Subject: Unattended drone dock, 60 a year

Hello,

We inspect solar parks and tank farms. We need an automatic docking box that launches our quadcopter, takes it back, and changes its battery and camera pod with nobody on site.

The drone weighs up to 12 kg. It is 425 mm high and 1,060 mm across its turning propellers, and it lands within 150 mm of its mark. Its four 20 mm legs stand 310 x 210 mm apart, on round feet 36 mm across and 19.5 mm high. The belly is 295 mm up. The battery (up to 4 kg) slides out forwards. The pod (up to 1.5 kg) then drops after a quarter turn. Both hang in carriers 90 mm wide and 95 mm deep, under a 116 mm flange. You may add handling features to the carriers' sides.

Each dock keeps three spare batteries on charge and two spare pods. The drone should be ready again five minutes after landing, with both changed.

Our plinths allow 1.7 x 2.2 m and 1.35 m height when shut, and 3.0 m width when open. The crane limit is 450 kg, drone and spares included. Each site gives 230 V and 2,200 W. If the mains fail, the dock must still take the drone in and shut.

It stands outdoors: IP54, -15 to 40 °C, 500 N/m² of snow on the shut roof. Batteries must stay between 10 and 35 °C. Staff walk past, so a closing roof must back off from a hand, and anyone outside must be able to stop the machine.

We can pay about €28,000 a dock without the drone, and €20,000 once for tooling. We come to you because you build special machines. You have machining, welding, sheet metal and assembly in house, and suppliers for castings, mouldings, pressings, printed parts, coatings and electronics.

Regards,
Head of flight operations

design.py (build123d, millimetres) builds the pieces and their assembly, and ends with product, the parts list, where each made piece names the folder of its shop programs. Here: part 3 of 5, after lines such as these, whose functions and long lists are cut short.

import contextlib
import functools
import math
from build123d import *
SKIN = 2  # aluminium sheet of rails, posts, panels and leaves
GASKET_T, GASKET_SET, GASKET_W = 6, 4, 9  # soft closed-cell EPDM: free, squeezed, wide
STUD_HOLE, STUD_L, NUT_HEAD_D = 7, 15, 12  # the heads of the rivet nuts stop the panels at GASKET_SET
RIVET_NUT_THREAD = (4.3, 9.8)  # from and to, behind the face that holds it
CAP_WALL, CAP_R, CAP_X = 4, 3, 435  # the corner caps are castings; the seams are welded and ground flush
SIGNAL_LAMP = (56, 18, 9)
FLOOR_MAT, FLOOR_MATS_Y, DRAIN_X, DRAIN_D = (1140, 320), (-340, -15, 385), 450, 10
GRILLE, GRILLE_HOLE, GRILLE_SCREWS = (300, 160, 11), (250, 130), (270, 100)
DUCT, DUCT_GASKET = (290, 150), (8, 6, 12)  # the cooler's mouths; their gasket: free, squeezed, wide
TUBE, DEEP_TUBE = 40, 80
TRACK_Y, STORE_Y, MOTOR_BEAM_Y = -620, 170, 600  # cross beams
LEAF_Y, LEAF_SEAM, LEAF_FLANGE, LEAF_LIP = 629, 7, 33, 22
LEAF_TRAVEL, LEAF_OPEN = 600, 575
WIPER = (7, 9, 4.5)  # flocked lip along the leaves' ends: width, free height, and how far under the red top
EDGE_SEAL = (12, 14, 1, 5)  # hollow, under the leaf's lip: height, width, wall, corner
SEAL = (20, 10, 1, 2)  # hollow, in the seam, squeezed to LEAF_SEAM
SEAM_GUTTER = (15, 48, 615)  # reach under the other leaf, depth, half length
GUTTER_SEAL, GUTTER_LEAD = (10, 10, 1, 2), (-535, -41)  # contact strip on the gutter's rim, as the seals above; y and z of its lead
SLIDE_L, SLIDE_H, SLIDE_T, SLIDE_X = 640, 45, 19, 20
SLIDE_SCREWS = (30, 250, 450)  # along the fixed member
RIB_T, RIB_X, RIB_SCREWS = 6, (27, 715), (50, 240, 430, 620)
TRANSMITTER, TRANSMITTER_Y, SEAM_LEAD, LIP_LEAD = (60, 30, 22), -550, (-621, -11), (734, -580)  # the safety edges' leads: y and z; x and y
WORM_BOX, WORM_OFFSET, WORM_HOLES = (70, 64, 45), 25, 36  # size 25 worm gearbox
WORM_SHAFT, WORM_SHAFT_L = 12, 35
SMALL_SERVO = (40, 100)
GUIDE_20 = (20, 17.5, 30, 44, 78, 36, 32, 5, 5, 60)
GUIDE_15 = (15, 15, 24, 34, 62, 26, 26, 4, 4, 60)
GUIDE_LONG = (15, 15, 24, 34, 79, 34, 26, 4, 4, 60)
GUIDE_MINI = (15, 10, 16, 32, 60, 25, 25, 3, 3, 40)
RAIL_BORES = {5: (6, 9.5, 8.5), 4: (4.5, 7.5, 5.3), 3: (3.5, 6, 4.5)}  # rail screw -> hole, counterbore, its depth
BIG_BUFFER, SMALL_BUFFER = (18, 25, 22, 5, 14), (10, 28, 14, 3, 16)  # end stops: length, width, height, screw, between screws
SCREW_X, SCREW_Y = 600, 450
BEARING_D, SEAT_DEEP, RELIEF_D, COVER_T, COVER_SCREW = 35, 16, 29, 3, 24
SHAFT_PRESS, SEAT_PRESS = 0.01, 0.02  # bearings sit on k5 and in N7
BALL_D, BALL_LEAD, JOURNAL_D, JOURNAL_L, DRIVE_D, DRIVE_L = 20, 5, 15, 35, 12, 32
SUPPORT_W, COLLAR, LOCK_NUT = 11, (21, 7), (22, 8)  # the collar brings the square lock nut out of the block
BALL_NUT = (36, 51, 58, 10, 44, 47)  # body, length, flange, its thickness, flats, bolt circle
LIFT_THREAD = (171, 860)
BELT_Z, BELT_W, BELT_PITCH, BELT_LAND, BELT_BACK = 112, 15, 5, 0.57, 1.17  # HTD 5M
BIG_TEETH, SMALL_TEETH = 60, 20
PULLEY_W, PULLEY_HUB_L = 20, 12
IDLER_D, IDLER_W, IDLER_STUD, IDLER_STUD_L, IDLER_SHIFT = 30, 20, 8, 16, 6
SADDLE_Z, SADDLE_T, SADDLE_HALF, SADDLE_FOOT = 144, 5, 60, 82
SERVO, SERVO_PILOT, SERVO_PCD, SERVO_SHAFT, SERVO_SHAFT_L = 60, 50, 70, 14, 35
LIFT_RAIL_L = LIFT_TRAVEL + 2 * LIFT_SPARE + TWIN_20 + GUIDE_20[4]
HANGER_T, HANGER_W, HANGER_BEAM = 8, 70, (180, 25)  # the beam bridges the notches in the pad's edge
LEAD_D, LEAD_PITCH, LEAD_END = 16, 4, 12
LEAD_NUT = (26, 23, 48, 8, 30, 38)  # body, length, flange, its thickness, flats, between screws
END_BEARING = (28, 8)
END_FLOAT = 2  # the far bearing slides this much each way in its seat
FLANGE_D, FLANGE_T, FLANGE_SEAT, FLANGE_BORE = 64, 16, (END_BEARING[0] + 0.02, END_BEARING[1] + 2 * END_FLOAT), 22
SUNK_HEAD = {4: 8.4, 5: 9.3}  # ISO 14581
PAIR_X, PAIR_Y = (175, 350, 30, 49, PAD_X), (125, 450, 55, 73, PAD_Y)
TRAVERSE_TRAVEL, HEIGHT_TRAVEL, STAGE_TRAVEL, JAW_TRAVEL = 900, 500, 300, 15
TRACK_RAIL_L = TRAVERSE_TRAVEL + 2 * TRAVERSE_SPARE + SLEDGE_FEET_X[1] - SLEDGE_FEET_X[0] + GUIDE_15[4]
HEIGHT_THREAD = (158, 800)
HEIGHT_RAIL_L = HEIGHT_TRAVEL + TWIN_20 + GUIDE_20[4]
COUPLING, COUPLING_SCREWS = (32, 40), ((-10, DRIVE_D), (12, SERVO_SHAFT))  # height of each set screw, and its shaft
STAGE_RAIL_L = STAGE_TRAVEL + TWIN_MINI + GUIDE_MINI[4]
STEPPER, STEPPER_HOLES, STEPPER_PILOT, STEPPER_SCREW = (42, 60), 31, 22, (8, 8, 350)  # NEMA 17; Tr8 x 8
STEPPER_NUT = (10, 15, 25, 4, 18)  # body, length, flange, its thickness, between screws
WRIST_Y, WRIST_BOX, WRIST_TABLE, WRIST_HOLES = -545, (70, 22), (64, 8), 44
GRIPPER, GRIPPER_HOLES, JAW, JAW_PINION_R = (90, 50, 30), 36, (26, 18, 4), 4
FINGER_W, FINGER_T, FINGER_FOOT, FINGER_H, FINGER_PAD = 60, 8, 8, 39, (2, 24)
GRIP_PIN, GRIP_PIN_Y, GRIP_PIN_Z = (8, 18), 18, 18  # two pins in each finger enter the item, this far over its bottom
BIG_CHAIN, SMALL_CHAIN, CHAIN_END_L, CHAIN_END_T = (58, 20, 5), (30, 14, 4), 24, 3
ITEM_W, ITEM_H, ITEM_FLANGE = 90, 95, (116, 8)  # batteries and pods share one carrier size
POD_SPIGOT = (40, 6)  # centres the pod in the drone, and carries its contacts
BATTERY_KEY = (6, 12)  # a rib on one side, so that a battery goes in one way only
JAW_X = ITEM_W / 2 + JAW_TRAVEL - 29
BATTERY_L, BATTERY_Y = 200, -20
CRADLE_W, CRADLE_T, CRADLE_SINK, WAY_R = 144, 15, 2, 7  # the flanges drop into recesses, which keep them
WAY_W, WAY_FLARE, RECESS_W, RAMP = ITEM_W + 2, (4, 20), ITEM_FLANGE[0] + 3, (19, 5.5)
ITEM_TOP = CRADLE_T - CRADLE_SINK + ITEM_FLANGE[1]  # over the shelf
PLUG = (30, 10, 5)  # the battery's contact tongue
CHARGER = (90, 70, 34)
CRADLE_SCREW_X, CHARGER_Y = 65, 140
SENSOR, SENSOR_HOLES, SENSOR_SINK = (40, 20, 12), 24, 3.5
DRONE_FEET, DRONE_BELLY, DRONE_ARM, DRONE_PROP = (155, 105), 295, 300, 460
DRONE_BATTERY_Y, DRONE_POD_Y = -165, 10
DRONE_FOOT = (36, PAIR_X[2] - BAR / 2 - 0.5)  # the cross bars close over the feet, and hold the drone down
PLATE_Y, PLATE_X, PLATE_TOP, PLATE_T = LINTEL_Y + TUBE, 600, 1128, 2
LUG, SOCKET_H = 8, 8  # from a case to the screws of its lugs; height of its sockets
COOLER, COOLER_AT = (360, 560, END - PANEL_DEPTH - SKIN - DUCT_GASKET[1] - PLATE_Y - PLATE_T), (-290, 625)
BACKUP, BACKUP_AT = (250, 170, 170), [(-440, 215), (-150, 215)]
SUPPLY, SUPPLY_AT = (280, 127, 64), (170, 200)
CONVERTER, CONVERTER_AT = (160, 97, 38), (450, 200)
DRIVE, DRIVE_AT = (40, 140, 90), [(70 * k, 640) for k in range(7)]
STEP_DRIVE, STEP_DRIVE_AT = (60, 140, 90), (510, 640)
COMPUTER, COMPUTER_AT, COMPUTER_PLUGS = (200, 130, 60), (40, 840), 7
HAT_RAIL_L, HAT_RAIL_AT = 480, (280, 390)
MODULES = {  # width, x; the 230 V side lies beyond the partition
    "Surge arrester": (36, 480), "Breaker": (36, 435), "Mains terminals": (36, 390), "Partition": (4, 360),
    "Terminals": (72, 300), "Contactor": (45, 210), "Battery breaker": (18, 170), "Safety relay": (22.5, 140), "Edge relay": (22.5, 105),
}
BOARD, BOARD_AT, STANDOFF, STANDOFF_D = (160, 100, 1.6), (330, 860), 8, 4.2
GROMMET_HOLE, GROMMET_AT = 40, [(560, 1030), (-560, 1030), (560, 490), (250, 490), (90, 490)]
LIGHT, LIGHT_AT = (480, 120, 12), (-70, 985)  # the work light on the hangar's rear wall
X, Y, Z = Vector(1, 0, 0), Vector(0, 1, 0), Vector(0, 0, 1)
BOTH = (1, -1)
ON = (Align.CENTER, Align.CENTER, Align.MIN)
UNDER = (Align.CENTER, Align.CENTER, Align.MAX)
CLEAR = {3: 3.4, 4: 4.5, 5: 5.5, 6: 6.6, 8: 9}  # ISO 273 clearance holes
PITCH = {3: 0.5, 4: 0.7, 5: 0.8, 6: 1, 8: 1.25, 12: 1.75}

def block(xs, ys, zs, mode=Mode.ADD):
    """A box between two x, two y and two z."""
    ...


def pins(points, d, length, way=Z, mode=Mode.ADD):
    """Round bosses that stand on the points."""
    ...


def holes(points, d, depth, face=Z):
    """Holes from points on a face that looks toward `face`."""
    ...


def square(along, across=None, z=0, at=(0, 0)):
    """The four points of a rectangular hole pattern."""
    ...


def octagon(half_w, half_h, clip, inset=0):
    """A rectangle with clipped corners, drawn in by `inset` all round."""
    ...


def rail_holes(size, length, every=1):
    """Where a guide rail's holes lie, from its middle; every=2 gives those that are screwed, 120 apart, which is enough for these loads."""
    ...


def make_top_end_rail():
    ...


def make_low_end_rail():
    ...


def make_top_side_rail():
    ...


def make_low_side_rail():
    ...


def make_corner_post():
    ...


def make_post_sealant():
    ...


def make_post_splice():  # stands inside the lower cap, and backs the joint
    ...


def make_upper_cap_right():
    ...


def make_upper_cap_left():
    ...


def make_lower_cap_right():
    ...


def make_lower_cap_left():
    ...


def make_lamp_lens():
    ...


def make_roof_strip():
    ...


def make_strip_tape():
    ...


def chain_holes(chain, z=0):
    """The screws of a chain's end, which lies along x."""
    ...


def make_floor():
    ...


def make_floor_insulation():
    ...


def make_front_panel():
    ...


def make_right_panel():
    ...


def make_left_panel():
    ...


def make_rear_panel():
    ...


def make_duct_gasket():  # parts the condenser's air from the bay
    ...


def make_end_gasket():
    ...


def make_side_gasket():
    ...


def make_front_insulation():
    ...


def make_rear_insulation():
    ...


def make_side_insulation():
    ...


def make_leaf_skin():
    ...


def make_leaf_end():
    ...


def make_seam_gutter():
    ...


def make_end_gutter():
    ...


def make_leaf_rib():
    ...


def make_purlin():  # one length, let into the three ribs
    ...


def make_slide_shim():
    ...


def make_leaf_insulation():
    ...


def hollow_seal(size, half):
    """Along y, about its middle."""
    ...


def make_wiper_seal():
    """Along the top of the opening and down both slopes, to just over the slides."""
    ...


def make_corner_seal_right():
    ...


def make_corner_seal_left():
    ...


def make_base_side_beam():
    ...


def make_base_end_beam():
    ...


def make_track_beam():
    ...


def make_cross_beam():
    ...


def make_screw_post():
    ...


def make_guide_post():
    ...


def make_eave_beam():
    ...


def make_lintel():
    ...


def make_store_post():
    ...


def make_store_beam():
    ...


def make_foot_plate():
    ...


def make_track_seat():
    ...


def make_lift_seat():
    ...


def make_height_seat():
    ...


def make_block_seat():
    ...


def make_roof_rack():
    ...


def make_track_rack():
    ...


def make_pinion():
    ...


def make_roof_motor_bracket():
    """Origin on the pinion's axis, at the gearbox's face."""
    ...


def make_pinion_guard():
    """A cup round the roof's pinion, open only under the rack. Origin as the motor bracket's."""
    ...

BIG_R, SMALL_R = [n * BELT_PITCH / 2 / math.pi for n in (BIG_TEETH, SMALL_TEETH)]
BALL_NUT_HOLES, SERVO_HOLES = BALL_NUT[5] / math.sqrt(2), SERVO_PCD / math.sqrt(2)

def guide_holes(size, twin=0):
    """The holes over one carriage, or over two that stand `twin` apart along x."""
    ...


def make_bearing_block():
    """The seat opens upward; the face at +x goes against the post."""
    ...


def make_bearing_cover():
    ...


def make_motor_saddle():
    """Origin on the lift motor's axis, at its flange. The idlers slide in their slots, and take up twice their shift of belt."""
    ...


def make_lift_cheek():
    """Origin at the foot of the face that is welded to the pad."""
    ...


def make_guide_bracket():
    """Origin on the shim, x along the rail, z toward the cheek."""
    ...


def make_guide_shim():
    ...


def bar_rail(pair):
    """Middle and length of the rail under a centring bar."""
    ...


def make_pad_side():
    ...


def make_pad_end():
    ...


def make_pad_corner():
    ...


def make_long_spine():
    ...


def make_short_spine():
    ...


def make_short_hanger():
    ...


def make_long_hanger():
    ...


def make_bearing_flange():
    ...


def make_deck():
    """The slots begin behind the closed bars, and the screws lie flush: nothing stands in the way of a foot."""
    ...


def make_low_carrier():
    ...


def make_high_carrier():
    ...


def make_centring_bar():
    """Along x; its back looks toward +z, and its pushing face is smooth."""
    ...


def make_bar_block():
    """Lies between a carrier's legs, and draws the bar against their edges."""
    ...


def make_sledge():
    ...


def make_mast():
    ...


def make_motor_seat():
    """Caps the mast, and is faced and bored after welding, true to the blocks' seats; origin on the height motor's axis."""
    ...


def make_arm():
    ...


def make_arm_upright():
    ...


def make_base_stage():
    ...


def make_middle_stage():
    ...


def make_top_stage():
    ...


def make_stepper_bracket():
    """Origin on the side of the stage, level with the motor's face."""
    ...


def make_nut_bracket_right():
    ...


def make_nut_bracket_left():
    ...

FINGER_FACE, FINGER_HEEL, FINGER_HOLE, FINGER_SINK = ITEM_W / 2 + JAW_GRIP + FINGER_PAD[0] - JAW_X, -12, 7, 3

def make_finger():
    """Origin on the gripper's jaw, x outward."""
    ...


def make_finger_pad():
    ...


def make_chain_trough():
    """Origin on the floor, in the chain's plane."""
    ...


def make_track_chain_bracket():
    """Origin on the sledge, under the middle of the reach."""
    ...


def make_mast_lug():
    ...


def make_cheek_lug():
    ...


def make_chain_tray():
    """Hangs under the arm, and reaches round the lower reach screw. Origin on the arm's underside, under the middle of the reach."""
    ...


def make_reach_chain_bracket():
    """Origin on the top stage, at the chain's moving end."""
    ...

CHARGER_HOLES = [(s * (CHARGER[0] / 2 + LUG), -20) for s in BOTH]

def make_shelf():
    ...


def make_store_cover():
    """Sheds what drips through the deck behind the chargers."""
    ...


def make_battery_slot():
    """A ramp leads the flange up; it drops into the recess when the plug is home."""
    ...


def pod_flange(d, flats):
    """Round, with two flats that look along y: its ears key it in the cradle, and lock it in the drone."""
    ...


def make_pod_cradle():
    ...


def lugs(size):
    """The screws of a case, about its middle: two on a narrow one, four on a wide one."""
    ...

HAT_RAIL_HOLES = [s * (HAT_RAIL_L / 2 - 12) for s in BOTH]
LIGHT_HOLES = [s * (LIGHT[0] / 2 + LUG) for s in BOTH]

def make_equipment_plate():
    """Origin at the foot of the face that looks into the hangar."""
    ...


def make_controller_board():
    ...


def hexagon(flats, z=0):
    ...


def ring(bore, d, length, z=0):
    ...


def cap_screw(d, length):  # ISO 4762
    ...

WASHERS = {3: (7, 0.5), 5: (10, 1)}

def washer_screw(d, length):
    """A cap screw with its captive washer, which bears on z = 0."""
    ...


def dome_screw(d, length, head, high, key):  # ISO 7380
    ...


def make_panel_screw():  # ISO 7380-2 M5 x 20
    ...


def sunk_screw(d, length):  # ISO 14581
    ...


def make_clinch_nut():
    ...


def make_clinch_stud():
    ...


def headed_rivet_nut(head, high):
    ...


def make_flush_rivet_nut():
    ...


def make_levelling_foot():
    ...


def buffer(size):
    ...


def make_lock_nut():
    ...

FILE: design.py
def chain_end(chain):
    """The chain leaves toward +x."""
    wide, high, d = chain
    with BuildPart() as end:
        Box(CHAIN_END_L, wide, high, align=ON)
        block((-CHAIN_END_L, CHAIN_END_L), (3 - wide / 2, wide / 2 - 3), (CHAIN_END_T, high), Mode.SUBTRACT)
        holes(chain_holes(chain, CHAIN_END_T), CLEAR[d], CHAIN_END_T)
    return end.part


def rail_section(size, play=0):
    w, h = size[0] / 2 + play, size[1]
    half = [(w, 0), (w, 0.45 * h - play), (w - 1.5, 0.55 * h - play), (w - 1.5, 0.65 * h - play), (w, 0.78 * h - play), (w, h + play)]
    with BuildSketch(Plane.YZ) as section:
        Polygon(*half, *[(-y, z) for y, z in half[::-1]], align=None)
    return section.sketch


def rail_floor(size):
    """Height of the counterbores' floors in a guide rail."""
    return size[1] - RAIL_BORES[size[8]][2]


def guide_rail(size, length):
    with BuildPart() as rail:
        extrude(rail_section(size), amount=length / 2, both=True)
        tops = [(u, 0, size[1]) for u in rail_holes(size, length)]
        holes(tops, *RAIL_BORES[size[8]][1:])
        holes(tops, RAIL_BORES[size[8]][0], size[1])
    return rail.part


def guide_carriage(size):
    _, _, top, w, length, _, _, d, _, _ = size
    with BuildPart() as carriage:
        block((10 - length / 2, length / 2 - 10), (-w / 2, w / 2), (4, top))
        block((-length / 2, length / 2), (0.5 - w / 2, w / 2 - 0.5), (4, top - 1))  # end caps with their seals
        extrude(rail_section(size, 0.1), amount=length / 2, both=True, mode=Mode.SUBTRACT)
        holes([(x, y, top) for x, y, _ in guide_holes(size)], d, d + 1)
    return carriage.part


# The telescopic slide: x along it, z from the lintel to the leaf. Its rows of balls are drawn as bars
def ball_rows(y, z, d, mode=Mode.ADD):
    pins([(0, s * y, z) for s in BOTH], d, SLIDE_L, X, mode)


def slide_lugs(x, ys, zs):
    for s in BOTH:
        block((x, x + 8), [s * y for y in ys], zs)


SLIDE_HALF_WAY = LEAF_TRAVEL / 2


def make_slide_fixed():
    with BuildPart() as member:
        block((0, SLIDE_L), (-SLIDE_H / 2, SLIDE_H / 2), (0, 14))
        block((0, SLIDE_L), (-19.2, 19.2), (2, 14), Mode.SUBTRACT)
        ball_rows(19, 8, 4.2, Mode.SUBTRACT)
        for x in (0, SLIDE_HALF_WAY + 16):
            slide_lugs(x, (7, 12), (2, 4.7))
        holes([(u, 0, 2) for u in SLIDE_SCREWS], CLEAR[5], 2)
    return member.part


def make_slide_middle():
    with BuildPart() as member:
        block((0, SLIDE_L), (-19, 19), (5, 16))
        block((0, SLIDE_L), (-14.2, 14.2), (7, 16), Mode.SUBTRACT)
        ball_rows(19, 8, 4)
        ball_rows(14.2, 13, 4)
        slide_lugs(8, (7, 12), (2.3, 5))
        for x in (0, SLIDE_HALF_WAY + 16):
            slide_lugs(x, (6.5, 10), (7, 12))
        holes([(SLIDE_SCREWS[-1] - LEAF_OPEN / 2, 0, 7)], 12, 2)  # lets a screw through
    return member.part


def make_slide_moving():
    with BuildPart() as member:
        block((0, SLIDE_L), (-14, 14), (10, SLIDE_T))
        block((0, SLIDE_L), (-10.5, 10.5), (10, SLIDE_T - 2), Mode.SUBTRACT)
        ball_rows(14.2, 13, 4.2, Mode.SUBTRACT)
        slide_lugs(8, (6.5, 10), (9, SLIDE_T - 2))
        inserts = [(x - SLIDE_X, 0, SLIDE_T) for x in RIB_SCREWS]
        pins(inserts, 10, 7, -Z)
        holes(inserts, 5, 7)
    return member.part


def worm_motor(bore):
    """Output along z, flange on z = 0; the servo points to -y."""
    (wide, high, thick), (servo, long) = WORM_BOX, SMALL_SERVO
    with BuildPart() as unit:
        block((WORM_OFFSET - wide, WORM_OFFSET), (-high / 2, high / 2), (-thick, 0))
        fillet(unit.edges().filter_by(Axis.Z), 4)
        with BuildSketch(Plane.XZ.offset(high / 2)):
            with Locations((-WORM_OFFSET, -thick / 2)):
                add(octagon(servo / 2, servo / 2, 4))
        extrude(amount=long - 22)
        pins([(-WORM_OFFSET, 22 - long - high / 2, -thick / 2)], servo - 3, 22, -Y)  # encoder
        holes([(0, 0, 0)], bore + 0.1, thick)
        holes(square(WORM_HOLES), 5, 12)
    return unit.part


def flat_shaft(d, inside, outside):
    """Along z, from -inside to outside, with a flat toward +x."""
    with BuildPart() as shaft:
        pins([(0, 0, -inside)], d, inside + outside)
        chamfer(shaft.edges().sort_by(Axis.Z)[-1], 0.5)
        block((d / 2 - 1, d), (-d, d), (5, outside), Mode.SUBTRACT)
    return shaft.part


def make_hollow_output():
    with BuildPart() as sleeve:
        add(ring(LEAD_END + 0.02, 20, WORM_BOX[2], -WORM_BOX[2]))
        block((LEAD_END / 2 - 1, LEAD_END), (-4, 4), (-WORM_BOX[2], -8))
        Cylinder(10, WORM_BOX[2], align=UNDER, mode=Mode.INTERSECT)
    return sleeve.part


def servo(length):
    """Shaft along +z, flange on z = 0."""
    with BuildPart() as motor:
        extrude(octagon(SERVO / 2, SERVO / 2, 3), amount=-8)
        extrude(octagon(SERVO / 2, SERVO / 2, 18), amount=25 - length)
        Cylinder(SERVO / 2 - 3, length, align=UNDER)  # brake and encoder
        Cylinder(SERVO_PILOT / 2, 3, align=ON)
        block((-10, 10), (SERVO / 2, SERVO / 2 + 12), (35 - length, 60 - length))  # socket
        holes([(0, 0, 3)], SERVO_SHAFT + 0.1, 63)
        holes(square(SERVO_HOLES), CLEAR[5], 8)
    return motor.part


def ball_screw(thread):
    """Along z from the shoulder at the fixed bearing."""
    length = thread[1] - thread[0]
    with BuildPart() as screw:
        Cylinder(BALL_D / 2, length, align=ON)
        Cylinder(JOURNAL_D / 2, JOURNAL_L, align=UNDER)
        pins([(0, 0, 2 - SEAT_DEEP)], JOURNAL_D + SHAFT_PRESS, SEAT_DEEP + length + SUPPORT_W)
        Cylinder(DRIVE_D / 2, JOURNAL_L + DRIVE_L, align=UNDER)
        chamfer([screw.edges().sort_by(Axis.Z)[k] for k in (0, -1)], 0.5)
        block((DRIVE_D / 2 - 1, DRIVE_D), (-DRIVE_D, DRIVE_D), (-JOURNAL_L - DRIVE_L, -JOURNAL_L - 2), Mode.SUBTRACT)
    return screw.part


def flanged_nut(size, bore, screws, d):
    """The flange's seat lies on z = 0, the body above it; the flats face x."""
    body, length, flange, thick, flats = size
    with BuildPart() as nut_:
        with BuildSketch():
            Circle(flange / 2)
            Rectangle(flats, flange, mode=Mode.INTERSECT)
        extrude(amount=-thick)
        Cylinder(body / 2, length - thick, align=ON)
        holes([(0, 0, length - thick)], bore, length)
        holes(screws, d, thick)
    return nut_.part


LEAD_NUT_HOLES = [(0, s * LEAD_NUT[5] / 2, 0) for s in BOTH]
STEPPER_NUT_HOLES = [(0, s * STEPPER_NUT[4] / 2, 0) for s in BOTH]


def lead_screw_tip(pair):
    return pair[4] - TUBE + HANGER_T + WORM_BOX[2] - 3


def lead_screw(pair):
    """Along z about its middle; the gearbox goes on the +z end, and an end screw draws it to the shoulder."""
    half = pair[4] - TUBE + HANGER_T
    with BuildPart() as screw:
        pins([(0, 0, -half - END_FLOAT)], LEAD_D, 2 * half + END_FLOAT)
        Cylinder(LEAD_END / 2, lead_screw_tip(pair), align=ON)
        Cylinder((LEAD_END + SHAFT_PRESS) / 2, half + FLANGE_SEAT[1], align=UNDER)
        chamfer([screw.edges().sort_by(Axis.Z)[k] for k in (0, -1)], 0.5)
        block((LEAD_END / 2 - 1, LEAD_END), (-LEAD_END, LEAD_END), (half + 7, 2 * half), Mode.SUBTRACT)
        holes([(0, 0, lead_screw_tip(pair))], 5, 14)
    return screw.part


def pulley(teeth, bore, hub):
    """HTD 5M, the belt's middle on z = 0."""
    r = teeth * BELT_PITCH / 2 / math.pi - BELT_LAND
    with BuildPart() as wheel:
        with BuildSketch():
            Circle(r)
            with PolarLocations(r - 0.6, teeth):
                Circle(1.55, mode=Mode.SUBTRACT)
        extrude(amount=PULLEY_W / 2, both=True)
        pins([(0, 0, z) for z in (-PULLEY_W / 2, PULLEY_W / 2 - 1.5)], 2 * r + 6, 1.5)
        Cylinder(hub / 2, PULLEY_W / 2 + PULLEY_HUB_L, align=ON)
        Cylinder(bore / 2, 3 * PULLEY_W, mode=Mode.SUBTRACT)
        holes([(hub / 2, 0, (PULLEY_W + PULLEY_HUB_L) / 2)], 5, hub / 2, X)
    return wheel.part


def belt_outline(out):
    """The lift belt's path, `out` outside its pitch line."""
    with BuildSketch() as loop:
        RectangleRounded(2 * (SCREW_X + BIG_R + out), 2 * (SCREW_Y + BIG_R + out), BIG_R + out)
        SlotCenterPoint((0, SCREW_Y), (0, MOTOR_BEAM_Y), 2 * (SMALL_R + out))
        fillet(loop.vertices().sort_by_distance((0, SCREW_Y + BIG_R))[:2], IDLER_D / 2 + BELT_BACK - out)
    return loop.sketch


def make_lift_belt():  # drawn without its teeth
    with BuildPart() as belt:
        extrude(belt_outline(BELT_BACK), amount=BELT_W / 2, both=True)
        extrude(belt_outline(-BELT_LAND), amount=BELT_W / 2, both=True, mode=Mode.SUBTRACT)
    return belt.part


IDLER_NECK = SADDLE_Z - SADDLE_T - BELT_Z


def make_idler_stud():
    with BuildPart() as stud:
        pins([(0, 0, -IDLER_W / 2 - 3)], 16, 3)
        Cylinder(5, IDLER_W)
        extrude(hexagon(14, IDLER_W / 2), amount=IDLER_NECK - IDLER_W / 2)
        Cylinder(IDLER_STUD / 2, IDLER_NECK + IDLER_STUD_L, align=ON)
    return stud.part


def make_coupling():
    d, length = COUPLING
    with BuildPart() as hub:
        Cylinder(d / 2, length)
        add(ring(d - 3, d, 8, -4), mode=Mode.SUBTRACT)  # the spider's seam
        holes([(0, 0, -length / 2)], DRIVE_D, length / 2 + 2, -Z)
        holes([(0, 0, length / 2)], SERVO_SHAFT, length / 2 - 2)
        holes([(d / 2, 0, z) for z, _ in COUPLING_SCREWS], 5, d / 2, X)
    return hub.part


def make_stepper():
    side, length = STEPPER
    with BuildPart() as motor:
        extrude(octagon(side / 2, side / 2, 4), amount=-length)
        Cylinder(STEPPER_PILOT / 2, 2, align=ON)
        holes([(0, 0, 2)], STEPPER_SCREW[0] + 0.1, 42)
        holes(square(STEPPER_HOLES), 3, 6)
    return motor.part


def make_stepper_screw():
    with BuildPart() as screw:
        pins([(0, 0, -40)], STEPPER_SCREW[0], STEPPER_SCREW[2] + 40)
    return screw.part


def make_wrist_housing():
    side, high = WRIST_BOX
    with BuildPart() as housing:
        extrude(octagon(side / 2, side / 2, 5), amount=high)
        block((-32, -4), (-side / 2 - 55, -side / 2), (0, 28))  # stepper on the worm
        holes([(0, 0, high)], 30.1, high - 4)
        holes(square(WRIST_HOLES), 4, 10, -Z)
    return housing.part


def make_wrist_table():
    d, high = WRIST_TABLE
    with BuildPart() as table:
        Cylinder(d / 2, high, align=ON)
        Cylinder(15, WRIST_BOX[1] - 4, align=UNDER)
        holes(square(GRIPPER_HOLES, z=high), 4, high - 0.5)
    return table.part


def make_gripper_body():
    long, wide, high = GRIPPER
    with BuildPart() as body:
        Box(long, wide, high, align=ON)
        chamfer(body.edges().filter_by(Axis.Z), 3)
        for s in BOTH:  # a T-slot for each jaw
            way = (s * (JAW_X - JAW_TRAVEL - JAW[0] / 2), s * (JAW_X + JAW[0] / 2))
            block(way, (-JAW[1] / 2 - 0.05, JAW[1] / 2 + 0.05), (high - 12, high), Mode.SUBTRACT)
            block(way, (-JAW[1] / 2 - 3.05, JAW[1] / 2 + 3.05), (high - 12.05, high - 5.95), Mode.SUBTRACT)
        block((-JAW_X, JAW_X), (-8.6, 8.6), (high - 12.05, high - 5.95), Mode.SUBTRACT)  # way of the racks
        holes([(0, 0, high - 6)], 2 * JAW_PINION_R + 0.1, 18)
        holes(square(GRIPPER_HOLES, z=high), 7.5, high - 10)
        holes(square(GRIPPER_HOLES, z=high), CLEAR[4], high)
    return body.part


def make_gripper_jaw():
    long, wide, proud = JAW
    with BuildPart() as jaw:
        block((-long / 2, long / 2), (-wide / 2, wide / 2), (-12, proud))
        block((-long / 2, long / 2), (-wide / 2 - 3, wide / 2 + 3), (-12, -6))
        block((-JAW_X - 5, 0), (0, 8.5), (-12, -6))  # its rack
        block((-JAW_X - 5, long / 2), (-8.7, JAW_PINION_R + 0.1), (-12, -5.8), Mode.SUBTRACT)
        holes([(s * FINGER_HOLE, 0, proud) for s in BOTH], 3, 8)
    return jaw.part


def make_gripper_pinion():
    with BuildPart() as pinion:
        pins([(0, 0, GRIPPER[2] - 24)], 2 * JAW_PINION_R, 18)
    return pinion.part


def make_sensor():
    with BuildPart() as sensor:
        Box(*SENSOR, align=ON)
        for d, deep in ((CLEAR[3], SENSOR[2]), (6, SENSOR_SINK)):
            holes([(s * SENSOR_HOLES / 2, 0, SENSOR[2]) for s in BOTH], d, deep)
    return sensor.part


def make_charger():
    wide, long, high = CHARGER
    with BuildPart() as charger:
        Box(wide, long, high, align=ON)
        with Locations((0, 0, high)):
            with GridLocations(10, 1, 8, 1):
                Box(5, long, 8, mode=Mode.SUBTRACT)
        mouth = BATTERY_Y + BATTERY_L / 2 - CHARGER_Y
        block((-25, 25), (mouth, -long / 2), (CRADLE_T + 1, high))  # floating blind-mate socket, with a lead-in
        way = (PLUG[0] + 2, PLUG[2] + CRADLE_SINK + 2)
        with BuildSketch(Plane((0, mouth, ITEM_TOP + way[1] / 2), X, Y)) as opening:
            Rectangle(*way)
        extrude(amount=PLUG[1] + 1, mode=Mode.SUBTRACT)
        extrude(offset(opening.sketch, 2.5, kind=Kind.INTERSECTION, mode=Mode.PRIVATE), amount=4, taper=32, mode=Mode.SUBTRACT)
        block((-wide / 2 - LUG - 6, wide / 2 + LUG + 6), (-28, -12), (0, 2))
        holes([(u, v, 2) for u, v in CHARGER_HOLES], CLEAR[4], 2)
    return charger.part


def sockets(size, plugs):
    """On the front of a case, about its middle: a row along the bottom, or one at each end of a narrow one."""
    wide, high, deep = size
    if wide < 80:
        return [(0, s * (14 - high / 2), deep) for s in BOTH]
    return [((k - (plugs - 1) / 2) * wide / plugs, 14 - high / 2, deep) for k in range(plugs)]


def case(size, d, ribs=0, plugs=2):
    """A wall-mounted case with lugs, back on z = 0, y up: cooling ribs and keyed sockets on its front."""
    wide, high, deep = size
    with BuildPart() as box:
        Box(wide, high, deep, align=ON)
        chamfer(box.edges().filter_by(Axis.Z), 2)
        with Locations(*[(u, v, 0) for u, v in lugs(size)]):
            Box(16, 2 * LUG + 2, 2, align=ON)
        holes([(u, v, 2) for u, v in lugs(size)], CLEAR[d], 2)
        if ribs:
            with Locations((0, 0, deep)):
                with GridLocations((wide - 10) / ribs, 1, ribs, 1):
                    Box((wide - 10) / ribs / 2, high - 56, 12, mode=Mode.SUBTRACT)
        if plugs:
            with Locations(*sockets(size, plugs)):
                Box(26, 16, SOCKET_H, align=ON)
    return box.part

def make_air_conditioner():
    with BuildPart() as cooler:
        add(case(COOLER, 5, plugs=0))
        for s in BOTH:  # the ducts' mouths, with a fan in the lower ones
            for z in (0, COOLER[2]):
                block((-DUCT[0] / 2, DUCT[0] / 2), [s * COOLER[1] / 4 + k * DUCT[1] / 2 for k in BOTH], (z - 30, z + 30), Mode.SUBTRACT)
        pins([(0, -COOLER[1] / 4, z) for z in (10, COOLER[2] - 30)], 130, 20)
    return cooler.part


def make_grille():
    """On the panel's outer face, y up; its louvres fall outward. The filter mat behind them isn't drawn"""
    (wide, high, proud), (hole_w, hole_h) = GRILLE, GRILLE_HOLE
    with BuildPart() as grille:
        with BuildSketch():
            RectangleRounded(wide, high, 6)
        extrude(amount=2)
        Box(hole_w + 6, hole_h + 16, proud, align=ON)
        with BuildSketch(Plane.YZ):
            with GridLocations(14, 1, 9, 1):
                Polygon((0, 0), (10, 0), (-1, proud), (-11, proud), align=None)
        extrude(amount=hole_w / 2 - 3, both=True, mode=Mode.SUBTRACT)
        holes(square(*GRILLE_SCREWS, 2), CLEAR[4], 2)
    return grille.part


def make_hat_rail():  # EN 60715, 35 x 7.5
    with BuildPart() as rail:
        block((-HAT_RAIL_L / 2, HAT_RAIL_L / 2), (-13.5, 13.5), (0, 7.5))
        block((-HAT_RAIL_L / 2, HAT_RAIL_L / 2), (-17.5, 17.5), (6.5, 7.5))
        block((-HAT_RAIL_L / 2, HAT_RAIL_L / 2), (-12.5, 12.5), (1, 7.5), Mode.SUBTRACT)
        holes([(u, 0, 1) for u in HAT_RAIL_HOLES], CLEAR[4], 1)
    return rail.part


def rail_module(wide):  # DIN 43880
    with BuildPart() as module:
        block((-wide / 2, wide / 2), (-42, 42), (3, 52))
        block((-wide / 2, wide / 2), (-22.5, 22.5), (52, 74))
        block((-wide / 2, wide / 2), (-17.5, 17.5), (6.5, 7.5), Mode.SUBTRACT)
        block((-wide / 2, wide / 2), (-16.5, 16.5), (3, 6.5), Mode.SUBTRACT)
        holes(square(wide / 2, 64, 52), 6, 6)
    return module.part


def make_partition():
    half = MODULES["Partition"][0] / 2
    with BuildPart() as wall:
        block((-half, half), (-75, 75), (3, 85))
        block((-half, half), (-17.5, 17.5), (6.5, 7.5), Mode.SUBTRACT)
        block((-half, half), (-16.5, 16.5), (3, 6.5), Mode.SUBTRACT)
    return wall.part


def make_earth_terminal():
    with BuildPart() as terminal:
        add(ring(5.3, 10, 1))
        block((-2.5, 2.5), (-12, -4), (0, 1))
        pins([(0, -10, 3)], 5.5, 10, -Y)
    return terminal.part


def make_grommet():
    with BuildPart() as grommet:
        add(ring(GROMMET_HOLE - 6, GROMMET_HOLE + 4, PLATE_T + 6, -3))
        add(ring(GROMMET_HOLE, GROMMET_HOLE + 4, PLATE_T), mode=Mode.SUBTRACT)
    return grommet.part


def make_drain_plug():
    """Pushed in from below, flush with the floor's top. Its mesh isn't drawn"""
    with BuildPart() as plug:
        add(ring(DRAIN_D - 4, DRAIN_D + 4, 2, -2))
        add(ring(DRAIN_D - 4, DRAIN_D + 0.2, SKIN))
    return plug.part


def make_transmitter():
    with BuildPart() as box:
        Box(*TRANSMITTER, align=ON)
        fillet(box.edges().filter_by(Axis.Z), 3)
    return box.part


def make_signal_lamp():
    with BuildPart() as lamp:
        Box(*SIGNAL_LAMP, align=UNDER)
    return lamp.part


def make_work_light():
    with BuildPart() as light:
        with BuildSketch():
            RectangleRounded(*LIGHT[:2], 40)
        extrude(amount=LIGHT[2])
        Box(LIGHT[0] + 4 * LUG, 16, 2, align=ON)
        holes([(u, 0, 2) for u in LIGHT_HOLES], CLEAR[4], 2)
    return light.part


# Panel fittings: the panel's outer face lies on z = 0.
def make_stop_button():
    with BuildPart() as button:
        Cylinder(11, 14, align=UNDER)
        Cylinder(15, 11, align=ON)
        Cylinder(10, 20, align=ON)
        pins([(0, 0, 20)], 40, 19)
        fillet(button.edges().sort_by(Axis.Z)[-1], 6)
    return button.part


def make_key_switch():
    with BuildPart() as switch:
        Cylinder(11, 14, align=UNDER)
        Cylinder(15, 9, align=ON)
        block((-1, 1), (-5, 5), (3, 9), Mode.SUBTRACT)
    return switch.part


def make_contact_block():
    with BuildPart() as contacts:
        Cylinder(15, 14, align=UNDER)
        block((-15, 15), (-18, 18), (-44, -14))
        holes([(0, 0, 0)], 22, 14)
    return contacts.part


def gland(dome, bore):  # M20 x 1.5
    with BuildPart() as body:
        Cylinder(10, 12, align=UNDER)
        extrude(hexagon(24), amount=5)
        Cylinder(11, dome, align=ON)
        fillet(body.edges().sort_by(Axis.Z)[-1], 3)
        holes([(0, 0, -12)], bore, dome + 12 if dome > 12 else 14, -Z)
    return body.part


def port(d, high):  # on an M20 x 1.5 stud; the sockets wear their caps
    with BuildPart() as body:
        Cylinder(d / 2, high, align=ON)
        fillet(body.edges().sort_by(Axis.Z)[-1], d / 8)
        Cylinder(10, 12, align=UNDER)
    return body.part


# ======== What the dock works on. Batteries and pods have their origin on top of the flange.
def grip_holes():
    """For the fingers' pins, each with a lead-in."""
    for s in BOTH:
        mouths = [(s * ITEM_W / 2, k * GRIP_PIN_Y, GRIP_PIN_Z - ITEM_H) for k in BOTH]
        holes(mouths, GRIP_PIN[0] + 0.4, GRIP_PIN[1] - FINGER_T, X * s)
        with Locations(*[Plane(Vector(p), z_dir=-X * s) for p in mouths]):
            Cone(GRIP_PIN[0] / 2 + 2, GRIP_PIN[0] / 2, 3, align=ON, mode=Mode.SUBTRACT)


def make_battery():
    with BuildPart() as battery:
        with BuildSketch():
            RectangleRounded(ITEM_FLANGE[0], BATTERY_L, 8)
        extrude(amount=-ITEM_FLANGE[1])
        with BuildSketch():
            RectangleRounded(ITEM_W, BATTERY_L, 8)
        extrude(amount=-ITEM_H)
        block((-20, 20), (BATTERY_L / 2 - 30, BATTERY_L / 2), (0, PLUG[2] + 2))
        block((-PLUG[0] / 2, PLUG[0] / 2), (BATTERY_L / 2, BATTERY_L / 2 + PLUG[1]), (1, 1 + PLUG[2]))
        block((0, ITEM_W / 2 + BATTERY_KEY[0]), (8 - BATTERY_L / 2, BATTERY_L / 2 - 8), (-ITEM_FLANGE[1] - BATTERY_KEY[1], -ITEM_FLANGE[1]))
        grip_holes()
    return battery.part


def make_pod():
    with BuildPart() as pod:
        Cylinder(ITEM_W / 2, ITEM_H, align=UNDER)
        fillet(pod.edges().sort_by(Axis.Z)[0], 10)
        extrude(pod_flange(ITEM_FLANGE[0], ITEM_W), amount=ITEM_FLANGE[1], dir=-Z)
        pins([(0, 0, 0)], *POD_SPIGOT)
        chamfer(pod.edges().sort_by(Axis.Z)[-1], 1.5)
        with BuildSketch(Plane.XY.offset(-ITEM_H)):  # flats for the fingers
            RectangleRounded(ITEM_W, FINGER_W, 3)
        extrude(amount=2 * GRIP_PIN_Z)
        grip_holes()
        holes([(0, ITEM_W / 2, -55)], 44, 10, Y)  # lens
    return pod.part


DRONE_HUBS = square(2 * DRONE_ARM, z=DRONE_BELLY + 85)


def make_drone_foot():
    with BuildPart() as foot:
        Cylinder(DRONE_FOOT[0] / 2, DRONE_FOOT[1], align=ON)
        chamfer(foot.edges().filter_by(GeomType.CIRCLE), 2)
    return foot.part


def make_airframe():
    """Stands on z = 0."""
    with BuildPart() as frame:
        for z, wide, long in ((0, 170, 400), (45, 220, 450), (80, 190, 400), (105, 90, 240)):
            with BuildSketch(Plane.XY.offset(DRONE_BELLY + z)):
                with Locations((0, -50)):
                    RectangleRounded(wide, long, wide / 3)
        loft(ruled=True)
        block((-21, 21), (-DRONE_PROP, DRONE_BATTERY_Y + BATTERY_L / 2 + PLUG[1] + 1), (DRONE_BELLY, DRONE_BELLY + PLUG[2] + 3), Mode.SUBTRACT)  # way of the battery's plug
        home, lip, wall = DRONE_BATTERY_Y + BATTERY_L / 2, DRONE_BELLY - ITEM_FLANGE[1] - 0.1, ITEM_FLANGE[0] / 2 + 1
        for s in BOTH:  # rails for the battery's flange, and lips for the pod's ears
            for ys, key in (((home - 170, home), BATTERY_KEY[0] * (s > 0)), ((DRONE_POD_Y - 25, DRONE_POD_Y + 25), 0)):
                block((s * wall, s * (wall + 4)), ys, (lip, DRONE_BELLY))
                block((s * (WAY_W / 2 + key), s * (wall + 4)), ys, (lip - 4, lip))
        block((-wall - 4, wall + 4), (home, home + 4), (lip, DRONE_BELLY))
        holes([(0, DRONE_POD_Y, DRONE_BELLY)], POD_SPIGOT[0] + 0.2, POD_SPIGOT[1] + 1, -Z)
        for x, y, z in DRONE_HUBS:
            root, tip = Vector(x / 6, y / 6, z - 32), Vector(x, y, z - 20)
            pins([root], 28, (tip - root).length, (tip - root).normalized())
            holes([(x, y, z + 10)], 70, 10)
            pins([(x, y, z - 40)], 64, 40)
        for x, y, _ in square(*[2 * v for v in DRONE_FEET]):
            knee, hip = Vector(x, y, 150), Vector(x / 2, y, DRONE_BELLY + 25)
            pins([(x, y, 0)], 20, knee.Z)
            with Locations((x, y, 0)):
                add(make_drone_foot())
            with Locations(knee):
                Sphere(13)
            pins([knee], 18, (hip - knee).length, (hip - knee).normalized())
    return frame.part


def make_drone_motor():
    with BuildPart() as motor:
        Cylinder(30, 32, align=ON)
        chamfer(motor.edges().sort_by(Axis.Z)[-1], 4)
    return motor.part


def make_propeller():
    with BuildPart() as propeller:
        with BuildSketch():
            with PolarLocations(DRONE_PROP / 4, 2, 90):
                Ellipse(DRONE_PROP / 4, 21)
        extrude(amount=5)
        Cylinder(16, 12, align=ON)
    return propeller.part


# ======== List of pieces: name -> (shape, entry for the product)
RED, WHITE, GREY = "#7a1c2c paint", "#e6e6e0 paint", "#8d9299 paint"
ALU_SHEET, ALU_BAR, ALU_TUBE, STEEL = "aluminium 5052-H32", "aluminium 6061-T6", "aluminium 6063-T6", "mild steel S235"


def made(material, finish, *shapes):
    folders = [shape.__name__.removeprefix("make_") for shape in shapes]
    return {f.replace("_", " ").capitalize(): (shape, {"folder": f, "material": material, "finish": finish}) for f, shape in zip(folders, shapes)}


def bought(shape, name, material, finish, grams, threads=(), **more):
    return shape, {"bought": name, "material": material, "finish": finish, "grams": grams, **({"threads": list(threads)} if threads else {}), **more}


def thread(male, d, z0, z1, points=((0, 0),), pitch=None):
    return [{"male": male, "d": d, "pitch": pitch or PITCH[d], "from": [*p[:2], z0], "to": [*p[:2], z1]} for p in points]


def cross_threads(d, starts, way, length):
    return [{"male": False, "d": d, "pitch": PITCH[d], "from": list(p), "to": list(Vector(p) + way * length)} for p in starts]


def ball_screw_pieces(name, span):
    unit = f"ball screw and nut 20 x 5, C7, thread {span[1] - span[0]} long, ends machined to drawing"
    holes_ = square(BALL_NUT_HOLES) + [(0, s * BALL_NUT[5] / 2, 0) for s in BOTH]
    return {
        f"{name} screw": bought(lambda: ball_screw(span), unit, "bearing steel", "bright steel", round((span[1] - span[0]) * 2.3) + 90, thread(True, JOURNAL_D, -JOURNAL_L, 2 - SEAT_DEEP, pitch=1)),
        f"{name} nut": bought(lambda: flanged_nut(BALL_NUT[:5], BALL_D + 0.1, holes_, CLEAR[6]), unit, "bearing steel", "grey steel", 330),
    }


def lead_screw_pieces(name, pair):
    unit = f"stainless lead screw Tr16 x 4, right and left hand, {2 * (pair[4] - TUBE + HANGER_T)} long, ends machined to drawing, with two bronze nuts tapped M4"
    return {
        f"{name} screw": bought(lambda: lead_screw(pair), unit, "stainless steel", "stainless steel", round(pair[4] * 2.6), thread(False, 5, lead_screw_tip(pair), lead_screw_tip(pair) - 14)),
        f"{name} nut": bought(lambda: flanged_nut(LEAD_NUT[:5], LEAD_D + 0.1, LEAD_NUT_HOLES, 4), unit, "bronze", "bronze", 130, thread(False, 4, 0, -LEAD_NUT[3], LEAD_NUT_HOLES)),
    }


def guide_pieces(name, size, length, label, rail_per_mm, grams):
    unit = f"profile rail and carriages {label}, {length} long, chromed against rust"
    return {
        f"{name} rail": bought(lambda: guide_rail(size, length), unit, "bearing steel", "ground steel", round(length * rail_per_mm)),
        f"{name} carriage": bought(lambda: guide_carriage(size), unit, "bearing steel", "ground steel", grams, thread(False, size[7], size[2], size[2] - size[7] - 1, guide_holes(size))),
    }


def worm_pieces(name, unit, hollow=False):
    shaft = make_hollow_output if hollow else lambda: flat_shaft(WORM_SHAFT, WORM_BOX[2], WORM_SHAFT_L)
    return {
        f"{name} motor": bought(lambda: worm_motor(20 if hollow else WORM_SHAFT), unit, "aluminium", "dark grey paint", 1250, thread(False, 5, 0, -12, square(WORM_HOLES))),
        f"{name} output": bought(shaft, unit, "steel C45", "bright steel", 70),
    }


def servo_pieces(name, unit, length, grams):
    return {
        f"{name} motor": bought(lambda: servo(length), unit, "aluminium", "black paint", grams),
        f"{name} motor shaft": bought(lambda: flat_shaft(SERVO_SHAFT, 60, SERVO_SHAFT_L), unit, "steel C45", "bright steel", 110),
    }


def pulley_piece(teeth, bore, hub, grams):
    grub = cross_threads(5, [(hub / 2, 0, (PULLEY_W + PULLEY_HUB_L) / 2)], -X, (hub - bore) / 2)
    return bought(lambda: pulley(teeth, bore, hub), f"timing pulley HTD 5M, {teeth} teeth, 15 mm belt, bore {bore}", "aluminium 6061", "aluminium", grams, grub)


def bearing_pieces(name, unit, bore, shoulder, d, wide, **more):
    return {
        f"{name} inner ring": (lambda: ring(bore, shoulder, wide), {"bought": unit, **more}),
        f"{name} outer ring": (lambda: ring(shoulder + 0.5, d, wide), {"bought": unit, **more}),
    }


def panel_switch_pieces(name, head, unit, finish):
    return {
        f"{name} switch": bought(head, unit, "PA6", finish, 28, thread(True, 22, 0, -14, pitch=1.5)),
        f"{name} contacts": bought(make_contact_block, unit, "PA6", "grey plastic", 32, thread(False, 22, 0, -14, pitch=1.5)),
    }


def screw_pieces(standard, sizes):
    label = {"ISO4762": "Cap screw", "ISO7380": "Button screw"}[standard]
    shape = lambda d, n: cap_screw(d, n) if standard == "ISO4762" else dome_screw(d, n, *{4: (7.6, 2.2, 2.5), 5: (9.5, 2.75, 3)}[d])
    return {f"{label} M{d}x{n}": (functools.partial(shape, d, n), {"bought": f"{standard} M{d}x{n}", "finish": "stainless steel"}) for d, n in sizes}


def washer_screw_piece(d, length, grams):
    return bought(lambda: washer_screw(d, length), f"socket cap screw with captive washer M{d} x {length}", "stainless steel", "stainless steel", grams, thread(True, d, 0, WASHERS[d][1] - length))


def sunk_screw_piece(d, length, grams):
    return bought(lambda: sunk_screw(d, length), f"countersunk screw ISO 14581 M{d} x {length}", "stainless steel", "stainless steel", grams, thread(True, d, (d - SUNK_HEAD[d]) / 2, -length))


def rivet_nut_piece(head, high, grams):
    unit = f"closed-end rivet nut M5 with sealing head {head} x {high}, for walls of 1.5 to 4.5"
    return bought(lambda: headed_rivet_nut(head, high), unit, "stainless steel", "stainless steel", grams, thread(False, 5, -RIVET_NUT_THREAD[0], -15.5))


def port_piece(unit, d, high, grams):
    return bought(lambda: port(d, high), unit, "PA6", "black plastic", grams, thread(True, 20, 0, -12, pitch=1.5))


SLIDE = "telescopic ball slide 45 x 19 x 640, three members synchronised by rack and pinion, stainless, 600 travel, 80 kg a pair"
REACH_UNIT = "closed-loop lead screw stepper motor NEMA 17 x 60, 48 V 2 A, 0.65 N m, Tr8 x 8, 350 long, with nut"
WRIST_UNIT = "rotary table 70, worm reducer 60:1, closed-loop stepper 48 V 1 A, 3 N m, with absolute encoder on the table"
GRIPPER_UNIT = "electric parallel gripper, rack and pinion behind a self-locking worm, holds without power, 30 stroke, 100 N, stepper 48 V 1 A"
SAFETY_EDGE = "sealing safety edge of soft hollow EPDM foam with a contact strip, self-adhesive, 3 N per 100 mm at 3 mm squeeze"
WIPER_LIP = f"flocked EPDM wiper lip, {WIPER[0]} wide, {WIPER[1]} high when free, self-adhesive, mitred"
IDLER_UNIT = "smooth belt idler 30 x 20 on ball bearings, stud M8"
DRONE = "industrial quadcopter, 850 across the motors, with battery and camera pod"
PIECES = {
    **made(STEEL, GREY, make_base_side_beam, make_base_end_beam, make_track_beam, make_cross_beam, make_screw_post, make_guide_post, make_eave_beam, make_lintel, make_store_post, make_store_beam, make_foot_plate),
    **made(STEEL, GREY, make_track_seat, make_lift_seat, make_height_seat, make_block_seat),
    **made(STEEL, GREY, make_sledge, make_mast, make_motor_seat, make_arm, make_arm_upright, make_mast_lug),
    **made(STEEL, "zinc steel", make_roof_motor_bracket, make_motor_saddle, make_bearing_cover, make_stepper_bracket, make_nut_bracket_right, make_nut_bracket_left, make_shelf),
    **made(STEEL, "zinc steel", make_track_chain_bracket, make_chain_tray, make_reach_chain_bracket),
    **made("structural steel S355", "zinc steel", make_low_carrier, make_high_carrier),
    **made("galvanised steel DX51D", "zinc steel", make_equipment_plate),
    **made("steel C45", "zinc steel", make_roof_rack, make_track_rack, make_pinion),
    **made(ALU_SHEET, RED, make_top_end_rail, make_low_end_rail, make_top_side_rail, make_low_side_rail, make_corner_post, make_post_splice, make_end_gutter),
    **made("aluminium A356", RED, make_upper_cap_right, make_upper_cap_left, make_lower_cap_right, make_lower_cap_left),
    **made("acrylic", "#1c1216 plastic", make_lamp_lens),
    **made("ASA", "#e6e6e0 plastic", make_roof_strip),
    **made("PA12", "black plastic", make_pinion_guard),
    **made(ALU_SHEET, WHITE, make_front_panel, make_rear_panel, make_right_panel, make_left_panel, make_leaf_skin, make_leaf_end, make_seam_gutter),
    **made(ALU_SHEET, "#5f7486 paint", make_deck),
    **made(ALU_SHEET, "aluminium", make_floor, make_lift_cheek, make_guide_bracket, make_short_hanger, make_long_hanger, make_cheek_lug),
    **made(ALU_SHEET, "aluminium", make_guide_shim, make_slide_shim, make_store_cover, make_chain_trough),
    **made(ALU_SHEET, "#a9aaa6 paint", make_leaf_rib),
    **made(ALU_TUBE, "#a9aaa6 paint", make_purlin),
    **made(ALU_TUBE, "aluminium", make_pad_side, make_pad_end, make_pad_corner, make_long_spine, make_short_spine, make_centring_bar),
    **made(ALU_BAR, "aluminium", make_bearing_block, make_bearing_flange, make_bar_block, make_base_stage, make_middle_stage, make_top_stage, make_finger),
    **made("acetal (POM)", "white plastic", make_battery_slot, make_pod_cradle),
    **made("foam", "dark grey foam", make_end_gasket, make_side_gasket, make_duct_gasket),
    **made("foam", "#c8ccd2 foam", make_front_insulation, make_side_insulation, make_rear_insulation, make_leaf_insulation, make_floor_insulation),
    **made("rubber EPDM", "black rubber", make_finger_pad),
    **made("foam", "light grey foam", make_strip_tape),
    **made("FR4", "green plastic", make_controller_board),
    "Levelling foot": bought(make_levelling_foot, "levelling foot with stainless stud M12 x 80 and plastic base 60, 500 kg", "stainless steel", "black plastic", 130, thread(True, 12, 24, 104)),
    "Clinch stud": (make_clinch_stud, {"bought": f"STUD M5x{STUD_L}", "finish": WHITE}),
    "Clinch nut": (make_clinch_nut, {"bought": "CLINCH M4"}),
    "Panel rivet nut": rivet_nut_piece(NUT_HEAD_D, GASKET_SET, 6),
    "Lip rivet nut": rivet_nut_piece(10, CAP_WALL - SKIN, 4),
    "Flush rivet nut": bought(make_flush_rivet_nut, "reduced-head rivet nut M5, for walls of 2 to 5", "stainless steel", "stainless steel", 1.3, thread(False, 5, *[-z for z in RIVET_NUT_THREAD])),
    "Panel screw": bought(make_panel_screw, "flanged button screw ISO 7380-2 M5 x 20, head coated white", "stainless steel", WHITE, 4, thread(True, 5, 0, -20)),
    "Post sealant": bought(make_post_sealant, "bead of polyurethane sealant", "rubber", RED, 3),
    "Seam seal": bought(lambda: hollow_seal(SEAL, LEAF_Y), f"{SAFETY_EDGE}, 20 x 10", "foam", "light grey foam", 70),
    "Edge seal": bought(lambda: hollow_seal(EDGE_SEAL, LEAF_Y - 10), f"{SAFETY_EDGE}, 14 x 12", "foam", "light grey foam", 65),
    "Gutter seal": bought(lambda: hollow_seal(GUTTER_SEAL, SEAM_GUTTER[2]), f"{SAFETY_EDGE}, 10 x 10", "foam", "light grey foam", 45),
    "Wiper seal": bought(make_wiper_seal, WIPER_LIP, "rubber EPDM", "light grey rubber", 29),
    "Corner seal right": bought(make_corner_seal_right, f"{WIPER_LIP}, right hand", "rubber EPDM", "light grey rubber", 1.4),
    "Corner seal left": bought(make_corner_seal_left, f"{WIPER_LIP}, left hand", "rubber EPDM", "light grey rubber", 1.4),
    "Edge transmitter": bought(make_transmitter, "radio transmitter for two safety edges, with its own 3 V cell, self-adhesive", "ABS", "dark grey plastic", 60),
    "Slide fixed member": bought(make_slide_fixed, SLIDE, "stainless steel", "stainless steel", 800),
    "Slide middle member": bought(make_slide_middle, SLIDE, "stainless steel", "stainless steel", 750),
    "Slide moving member": bought(make_slide_moving, SLIDE, "stainless steel", "stainless steel", 550, thread(False, 5, SLIDE_T, SLIDE_T - 7, [(x - SLIDE_X, 0) for x in RIB_SCREWS])),
    **worm_pieces("Roof", "worm gear servo motor 48 V 60 W, 1500 rpm, gearbox 30:1, 6 N m, with absolute encoder and hexagon for a hand crank"),
    **worm_pieces("Traverse", "worm gear servo motor 48 V 100 W, 3000 rpm, gearbox 25:1, 5 N m, with absolute encoder"),
    **worm_pieces("Centring", "worm gear servo motor 48 V 100 W, 3000 rpm, gearbox 5:1, 1.3 N m, hollow shaft, with encoder", hollow=True),
    **servo_pieces("Lift", "servo motor 48 V 400 W, 1.27 N m, flange 60, with brake and absolute encoder", 150, 1750),
    **servo_pieces("Height", "servo motor 48 V 200 W, 0.64 N m, flange 60, with brake and absolute encoder", 125, 1300),
    **ball_screw_pieces("Lift", LIFT_THREAD),
    **ball_screw_pieces("Height", HEIGHT_THREAD),
    **lead_screw_pieces("Cross", PAIR_X),
    **lead_screw_pieces("Lengthwise", PAIR_Y),
    **guide_pieces("Lift", GUIDE_20, LIFT_RAIL_L, "20", 2.2, 300),
    **guide_pieces("Height", GUIDE_20, HEIGHT_RAIL_L, "20", 2.2, 300),
    **guide_pieces("Track", GUIDE_15, TRACK_RAIL_L, "15, low", 1.45, 150),
    **guide_pieces("Cross", GUIDE_LONG, bar_rail(PAIR_X)[1], "15, long and low, yaw moment 160 N m", 1.45, 190),
    **guide_pieces("Lengthwise", GUIDE_LONG, bar_rail(PAIR_Y)[1], "15, long and low, yaw moment 160 N m", 1.45, 190),
    **guide_pieces("Reach", GUIDE_MINI, STAGE_RAIL_L, "miniature 15, long", 1.06, 92),
    **bearing_pieces("Thrust bearing", "double-row angular contact ball bearing 3202-2RS", JOURNAL_D, 21.4, BEARING_D, SEAT_DEEP, material="bearing steel", finish="bright steel", grams=33),
    **bearing_pieces("Support bearing", "deep groove ball bearing 6202-2RS", JOURNAL_D, 21.4, BEARING_D, SUPPORT_W, material="bearing steel", finish="bright steel"),
    **bearing_pieces("End bearing", "deep groove ball bearing 6001-2RS", LEAD_END, 17.1, *END_BEARING, material="bearing steel", finish="bright steel"),
    "Lock nut": bought(make_lock_nut, "square ball screw lock nut M15 x 1, 22 across flats, with locking screw", "steel C45", "black steel", 19, thread(False, JOURNAL_D, 0, LOCK_NUT[1], pitch=1)),
    "Collar": bought(lambda: ring(JOURNAL_D + 0.1, *COLLAR), "ground spacer collar 15 x 21 x 7", "steel C45", "black steel", 9),
    "Screw pulley": pulley_piece(BIG_TEETH, DRIVE_D, 30, 380),
    "Motor pulley": pulley_piece(SMALL_TEETH, SERVO_SHAFT, 26, 38),
    "Lift belt": bought(make_lift_belt, "timing belt HTD 5M, 15 wide, endless, 4710 long", "rubber", "black rubber", 250, flexible=True),
    "Idler stud": bought(make_idler_stud, IDLER_UNIT, "steel", "zinc steel", 45, thread(True, IDLER_STUD, IDLER_NECK, IDLER_NECK + IDLER_STUD_L)),
    "Idler roller": bought(lambda: ring(10.1, IDLER_D, IDLER_W - 0.2, 0.1 - IDLER_W / 2), IDLER_UNIT, "steel", "bright steel", 70),
    "Coupling": bought(make_coupling, "jaw coupling 32 x 40 for set screws, bores 12 and 14, 7 N m", "aluminium", "aluminium", 70, [t for z, d in COUPLING_SCREWS for t in cross_threads(5, [(COUPLING[0] / 2, 0, z)], -X, (COUPLING[0] - d) / 2)]),
    # The end stops are drawn in one with their polyurethane faces
    "Buffer": bought(lambda: buffer(BIG_BUFFER), "steel end stop 18 x 25 x 22 with a polyurethane face, for two M5", "steel", "black steel", 55),
    "Small buffer": bought(lambda: buffer(SMALL_BUFFER), "steel end stop 10 x 28 x 14 with a polyurethane face, for two M3", "steel", "black steel", 22),
    # The links of the chains are drawn among the cables
    "Chain end": bought(lambda: chain_end(BIG_CHAIN), "energy chain 58 x 20, radius 55, 660 long: end bracket with strain relief", "PA6", "black plastic", 8),
    "Small chain end": bought(lambda: chain_end(SMALL_CHAIN), "energy chain 30 x 14, radius 38, cut to length: end bracket with strain relief", "PA6", "black plastic", 4),
    "Reach motor": bought(make_stepper, REACH_UNIT, "steel", "black paint", 480, thread(False, 3, 0, -6, square(STEPPER_HOLES))),
    "Reach screw": bought(make_stepper_screw, REACH_UNIT, "stainless steel", "bright steel", 130),
    "Reach nut": bought(lambda: flanged_nut((*STEPPER_NUT[:4], 14), STEPPER_SCREW[0] + 0.1, STEPPER_NUT_HOLES, 3), REACH_UNIT, "brass", "brass", 12, thread(False, 3, 0, -STEPPER_NUT[3], STEPPER_NUT_HOLES)),
    "Wrist housing": bought(make_wrist_housing, WRIST_UNIT, "aluminium", "black paint", 430, thread(False, 4, 0, 10, square(WRIST_HOLES))),
    "Wrist table": bought(make_wrist_table, WRIST_UNIT, "aluminium", "aluminium", 110, thread(False, 4, WRIST_TABLE[1], 0.5, square(GRIPPER_HOLES))),
    "Gripper body": bought(make_gripper_body, GRIPPER_UNIT, "aluminium", "dark grey paint", 380),
    "Gripper jaw": bought(make_gripper_jaw, GRIPPER_UNIT, "steel", "bright steel", 45, thread(False, 3, JAW[2], JAW[2] - 8, [(s * FINGER_HOLE, 0) for s in BOTH])),
    "Gripper pinion": bought(make_gripper_pinion, GRIPPER_UNIT, "steel", "bright steel", 7),
    "Edge sensor": bought(make_sensor, "inductive proximity sensor 24 V, 40 x 20 x 12, sensing at its long edge, 10 mm on all metals, NC", "PBT", "orange plastic", 25),
    "Face sensor": bought(make_sensor, "inductive proximity sensor 24 V, 40 x 20 x 12, sensing at its face, 8 mm on all metals, NO", "PBT", "orange plastic", 25),
    "Charger": bought(make_charger, "charger module 48 V in, 50.4 V 6 A out, with cell monitor and blind-mate socket", "aluminium", "black paint", 350),
    "Air conditioner": bought(make_air_conditioner, "enclosure air conditioner 230 V 400 W, cools 900 W, heats 800 W, with thermostat, thermal fuse and condensate evaporator", "steel", "light grey paint", 19000),
    "Grille": bought(make_grille, "louvred rain grille 300 x 160 with filter mat and sealing frame, IP54", "ASA", "#e6e6e0 plastic", 260),
    "Backup pack": bought(lambda: case(BACKUP, 5), "backup battery LiFePO4 24 V 40 Ah, with protection and thermistor", "ABS", "black plastic", 9000),
    "Power supply": bought(lambda: case(SUPPLY, 4, 12, 3), "power supply and backup charger 230 V to 48 V, 2000 W, with fan", "aluminium", "aluminium", 2600),
    "Converter": bought(lambda: case(CONVERTER, 4, 8), "converter 48 V to 24 V, 150 W", "aluminium", "aluminium", 480),
    "Servo drive": bought(lambda: case(DRIVE, 4, 3), "servo drive 48 V, 12 A, 36 A peak, CANopen, with brake output", "aluminium", "dark grey plastic", 450),
    "Stepper drive": bought(lambda: case(STEP_DRIVE, 4, 5), "closed-loop stepper drive 48 V, four channels of 3 A, CANopen", "aluminium", "dark grey plastic", 600),
    "Computer": bought(lambda: case(COMPUTER, 4, 14, COMPUTER_PLUGS), "fanless computer 24 V 40 W, with RJ45, RS-485, CAN, and mobile and drone radios with coaxial sockets", "aluminium", "black paint", 1500),
    "Hat rail": bought(make_hat_rail, f"mounting rail EN 60715 35 x 7.5, {HAT_RAIL_L} long", "steel", "zinc steel", 160),
    "Partition": bought(make_partition, "insulating partition for a mounting rail, 150 x 85", "PA6", "orange plastic", 50),
    **{
        name: bought(functools.partial(rail_module, MODULES[name][0]), unit, "PA6", finish, grams)
        for name, unit, finish, grams in (
            ("Breaker", "residual-current circuit breaker 230 V 16 A 30 mA", "white plastic", 220),
            ("Surge arrester", "surge arrester type 2, 230 V, with fuse", "white plastic", 240),
            ("Mains terminals", "terminal group 230 V 16 A, fused 10 A and 6 A, with neutral and earth terminals", "grey plastic", 130),
            ("Terminals", "fused terminal group 48 V 60 A and 24 V 10 A", "grey plastic", 200),
            ("Contactor", "contactor 48 V DC 63 A, coil 24 V", "dark grey plastic", 380),
            ("Battery breaker", "circuit breaker 60 V DC 50 A", "white plastic", 120),
            ("Safety relay", "two-channel safety relay 24 V, with monitored reset", "yellow plastic", 190),
            ("Edge relay", "radio receiver and safety relay 24 V for four safety edges", "yellow plastic", 150),
        )
    },
    "Standoff": (lambda: ring(3, STANDOFF_D, PLATE_T + STANDOFF), {"bought": f"STANDOFF M3x{PLATE_T + STANDOFF}"}),
    "Earth terminal": bought(make_earth_terminal, "crimp ring M5 for 4 mm2, earth", "copper", "tin", 2),
    "Signal lamp": bought(make_signal_lamp, "LED signal module 24 V 2 W, self-adhesive", "PC", "white plastic", 12),
    "Grommet": bought(make_grommet, f"rubber grommet for a {GROMMET_HOLE} hole, bore {GROMMET_HOLE - 6}", "rubber", "black rubber", 8),
    "Drain plug": bought(make_drain_plug, f"push-in rubber drain plug with mesh, for a {DRAIN_D} hole", "rubber EPDM", "black rubber", 1),
    "Work light": bought(make_work_light, "LED panel light 24 V 15 W", "PC", "#fffff4 plastic", 450),
    **panel_switch_pieces("Stop", make_stop_button, "emergency stop, 22 mm hole, 40 mm mushroom, with fixing ring and contacts 2 NC 24 V 3 A", "red plastic"),
    **panel_switch_pieces("Key", make_key_switch, "key switch off, run and reset, 22 mm hole, key free at off and run, with fixing ring and contacts 2 NC and 2 NO 24 V 3 A", "black plastic"),
    "Cable gland": bought(lambda: gland(26, 11), "dome gland M20 x 1.5 for an 11 mm cable, with sealing ring and strain relief, IP68", "PA6", "light grey plastic", 12, thread(True, 20, 0, -12, pitch=1.5)),
    "Vent plug": bought(lambda: gland(10, 8), "pressure vent M20 x 1.5 with membrane, IP68", "PA6", "light grey plastic", 7, thread(True, 20, 0, -12, pitch=1.5)),
    "Antenna": port_piece("puck antenna for mobile and 2.4 GHz radio, stud M20 x 1.5, with sealing ring and coaxial lead, IP67", 60, 22, 110),

    "Network socket": port_piece("panel socket RJ45, M20 x 1.5, with sealing ring and cap, IP67", 28, 24, 25),
    "Pole socket": port_piece("panel socket of 8 poles for the weather and positioning pole, M20 x 1.5, with sealing ring and cap, IP67", 26, 20, 25),
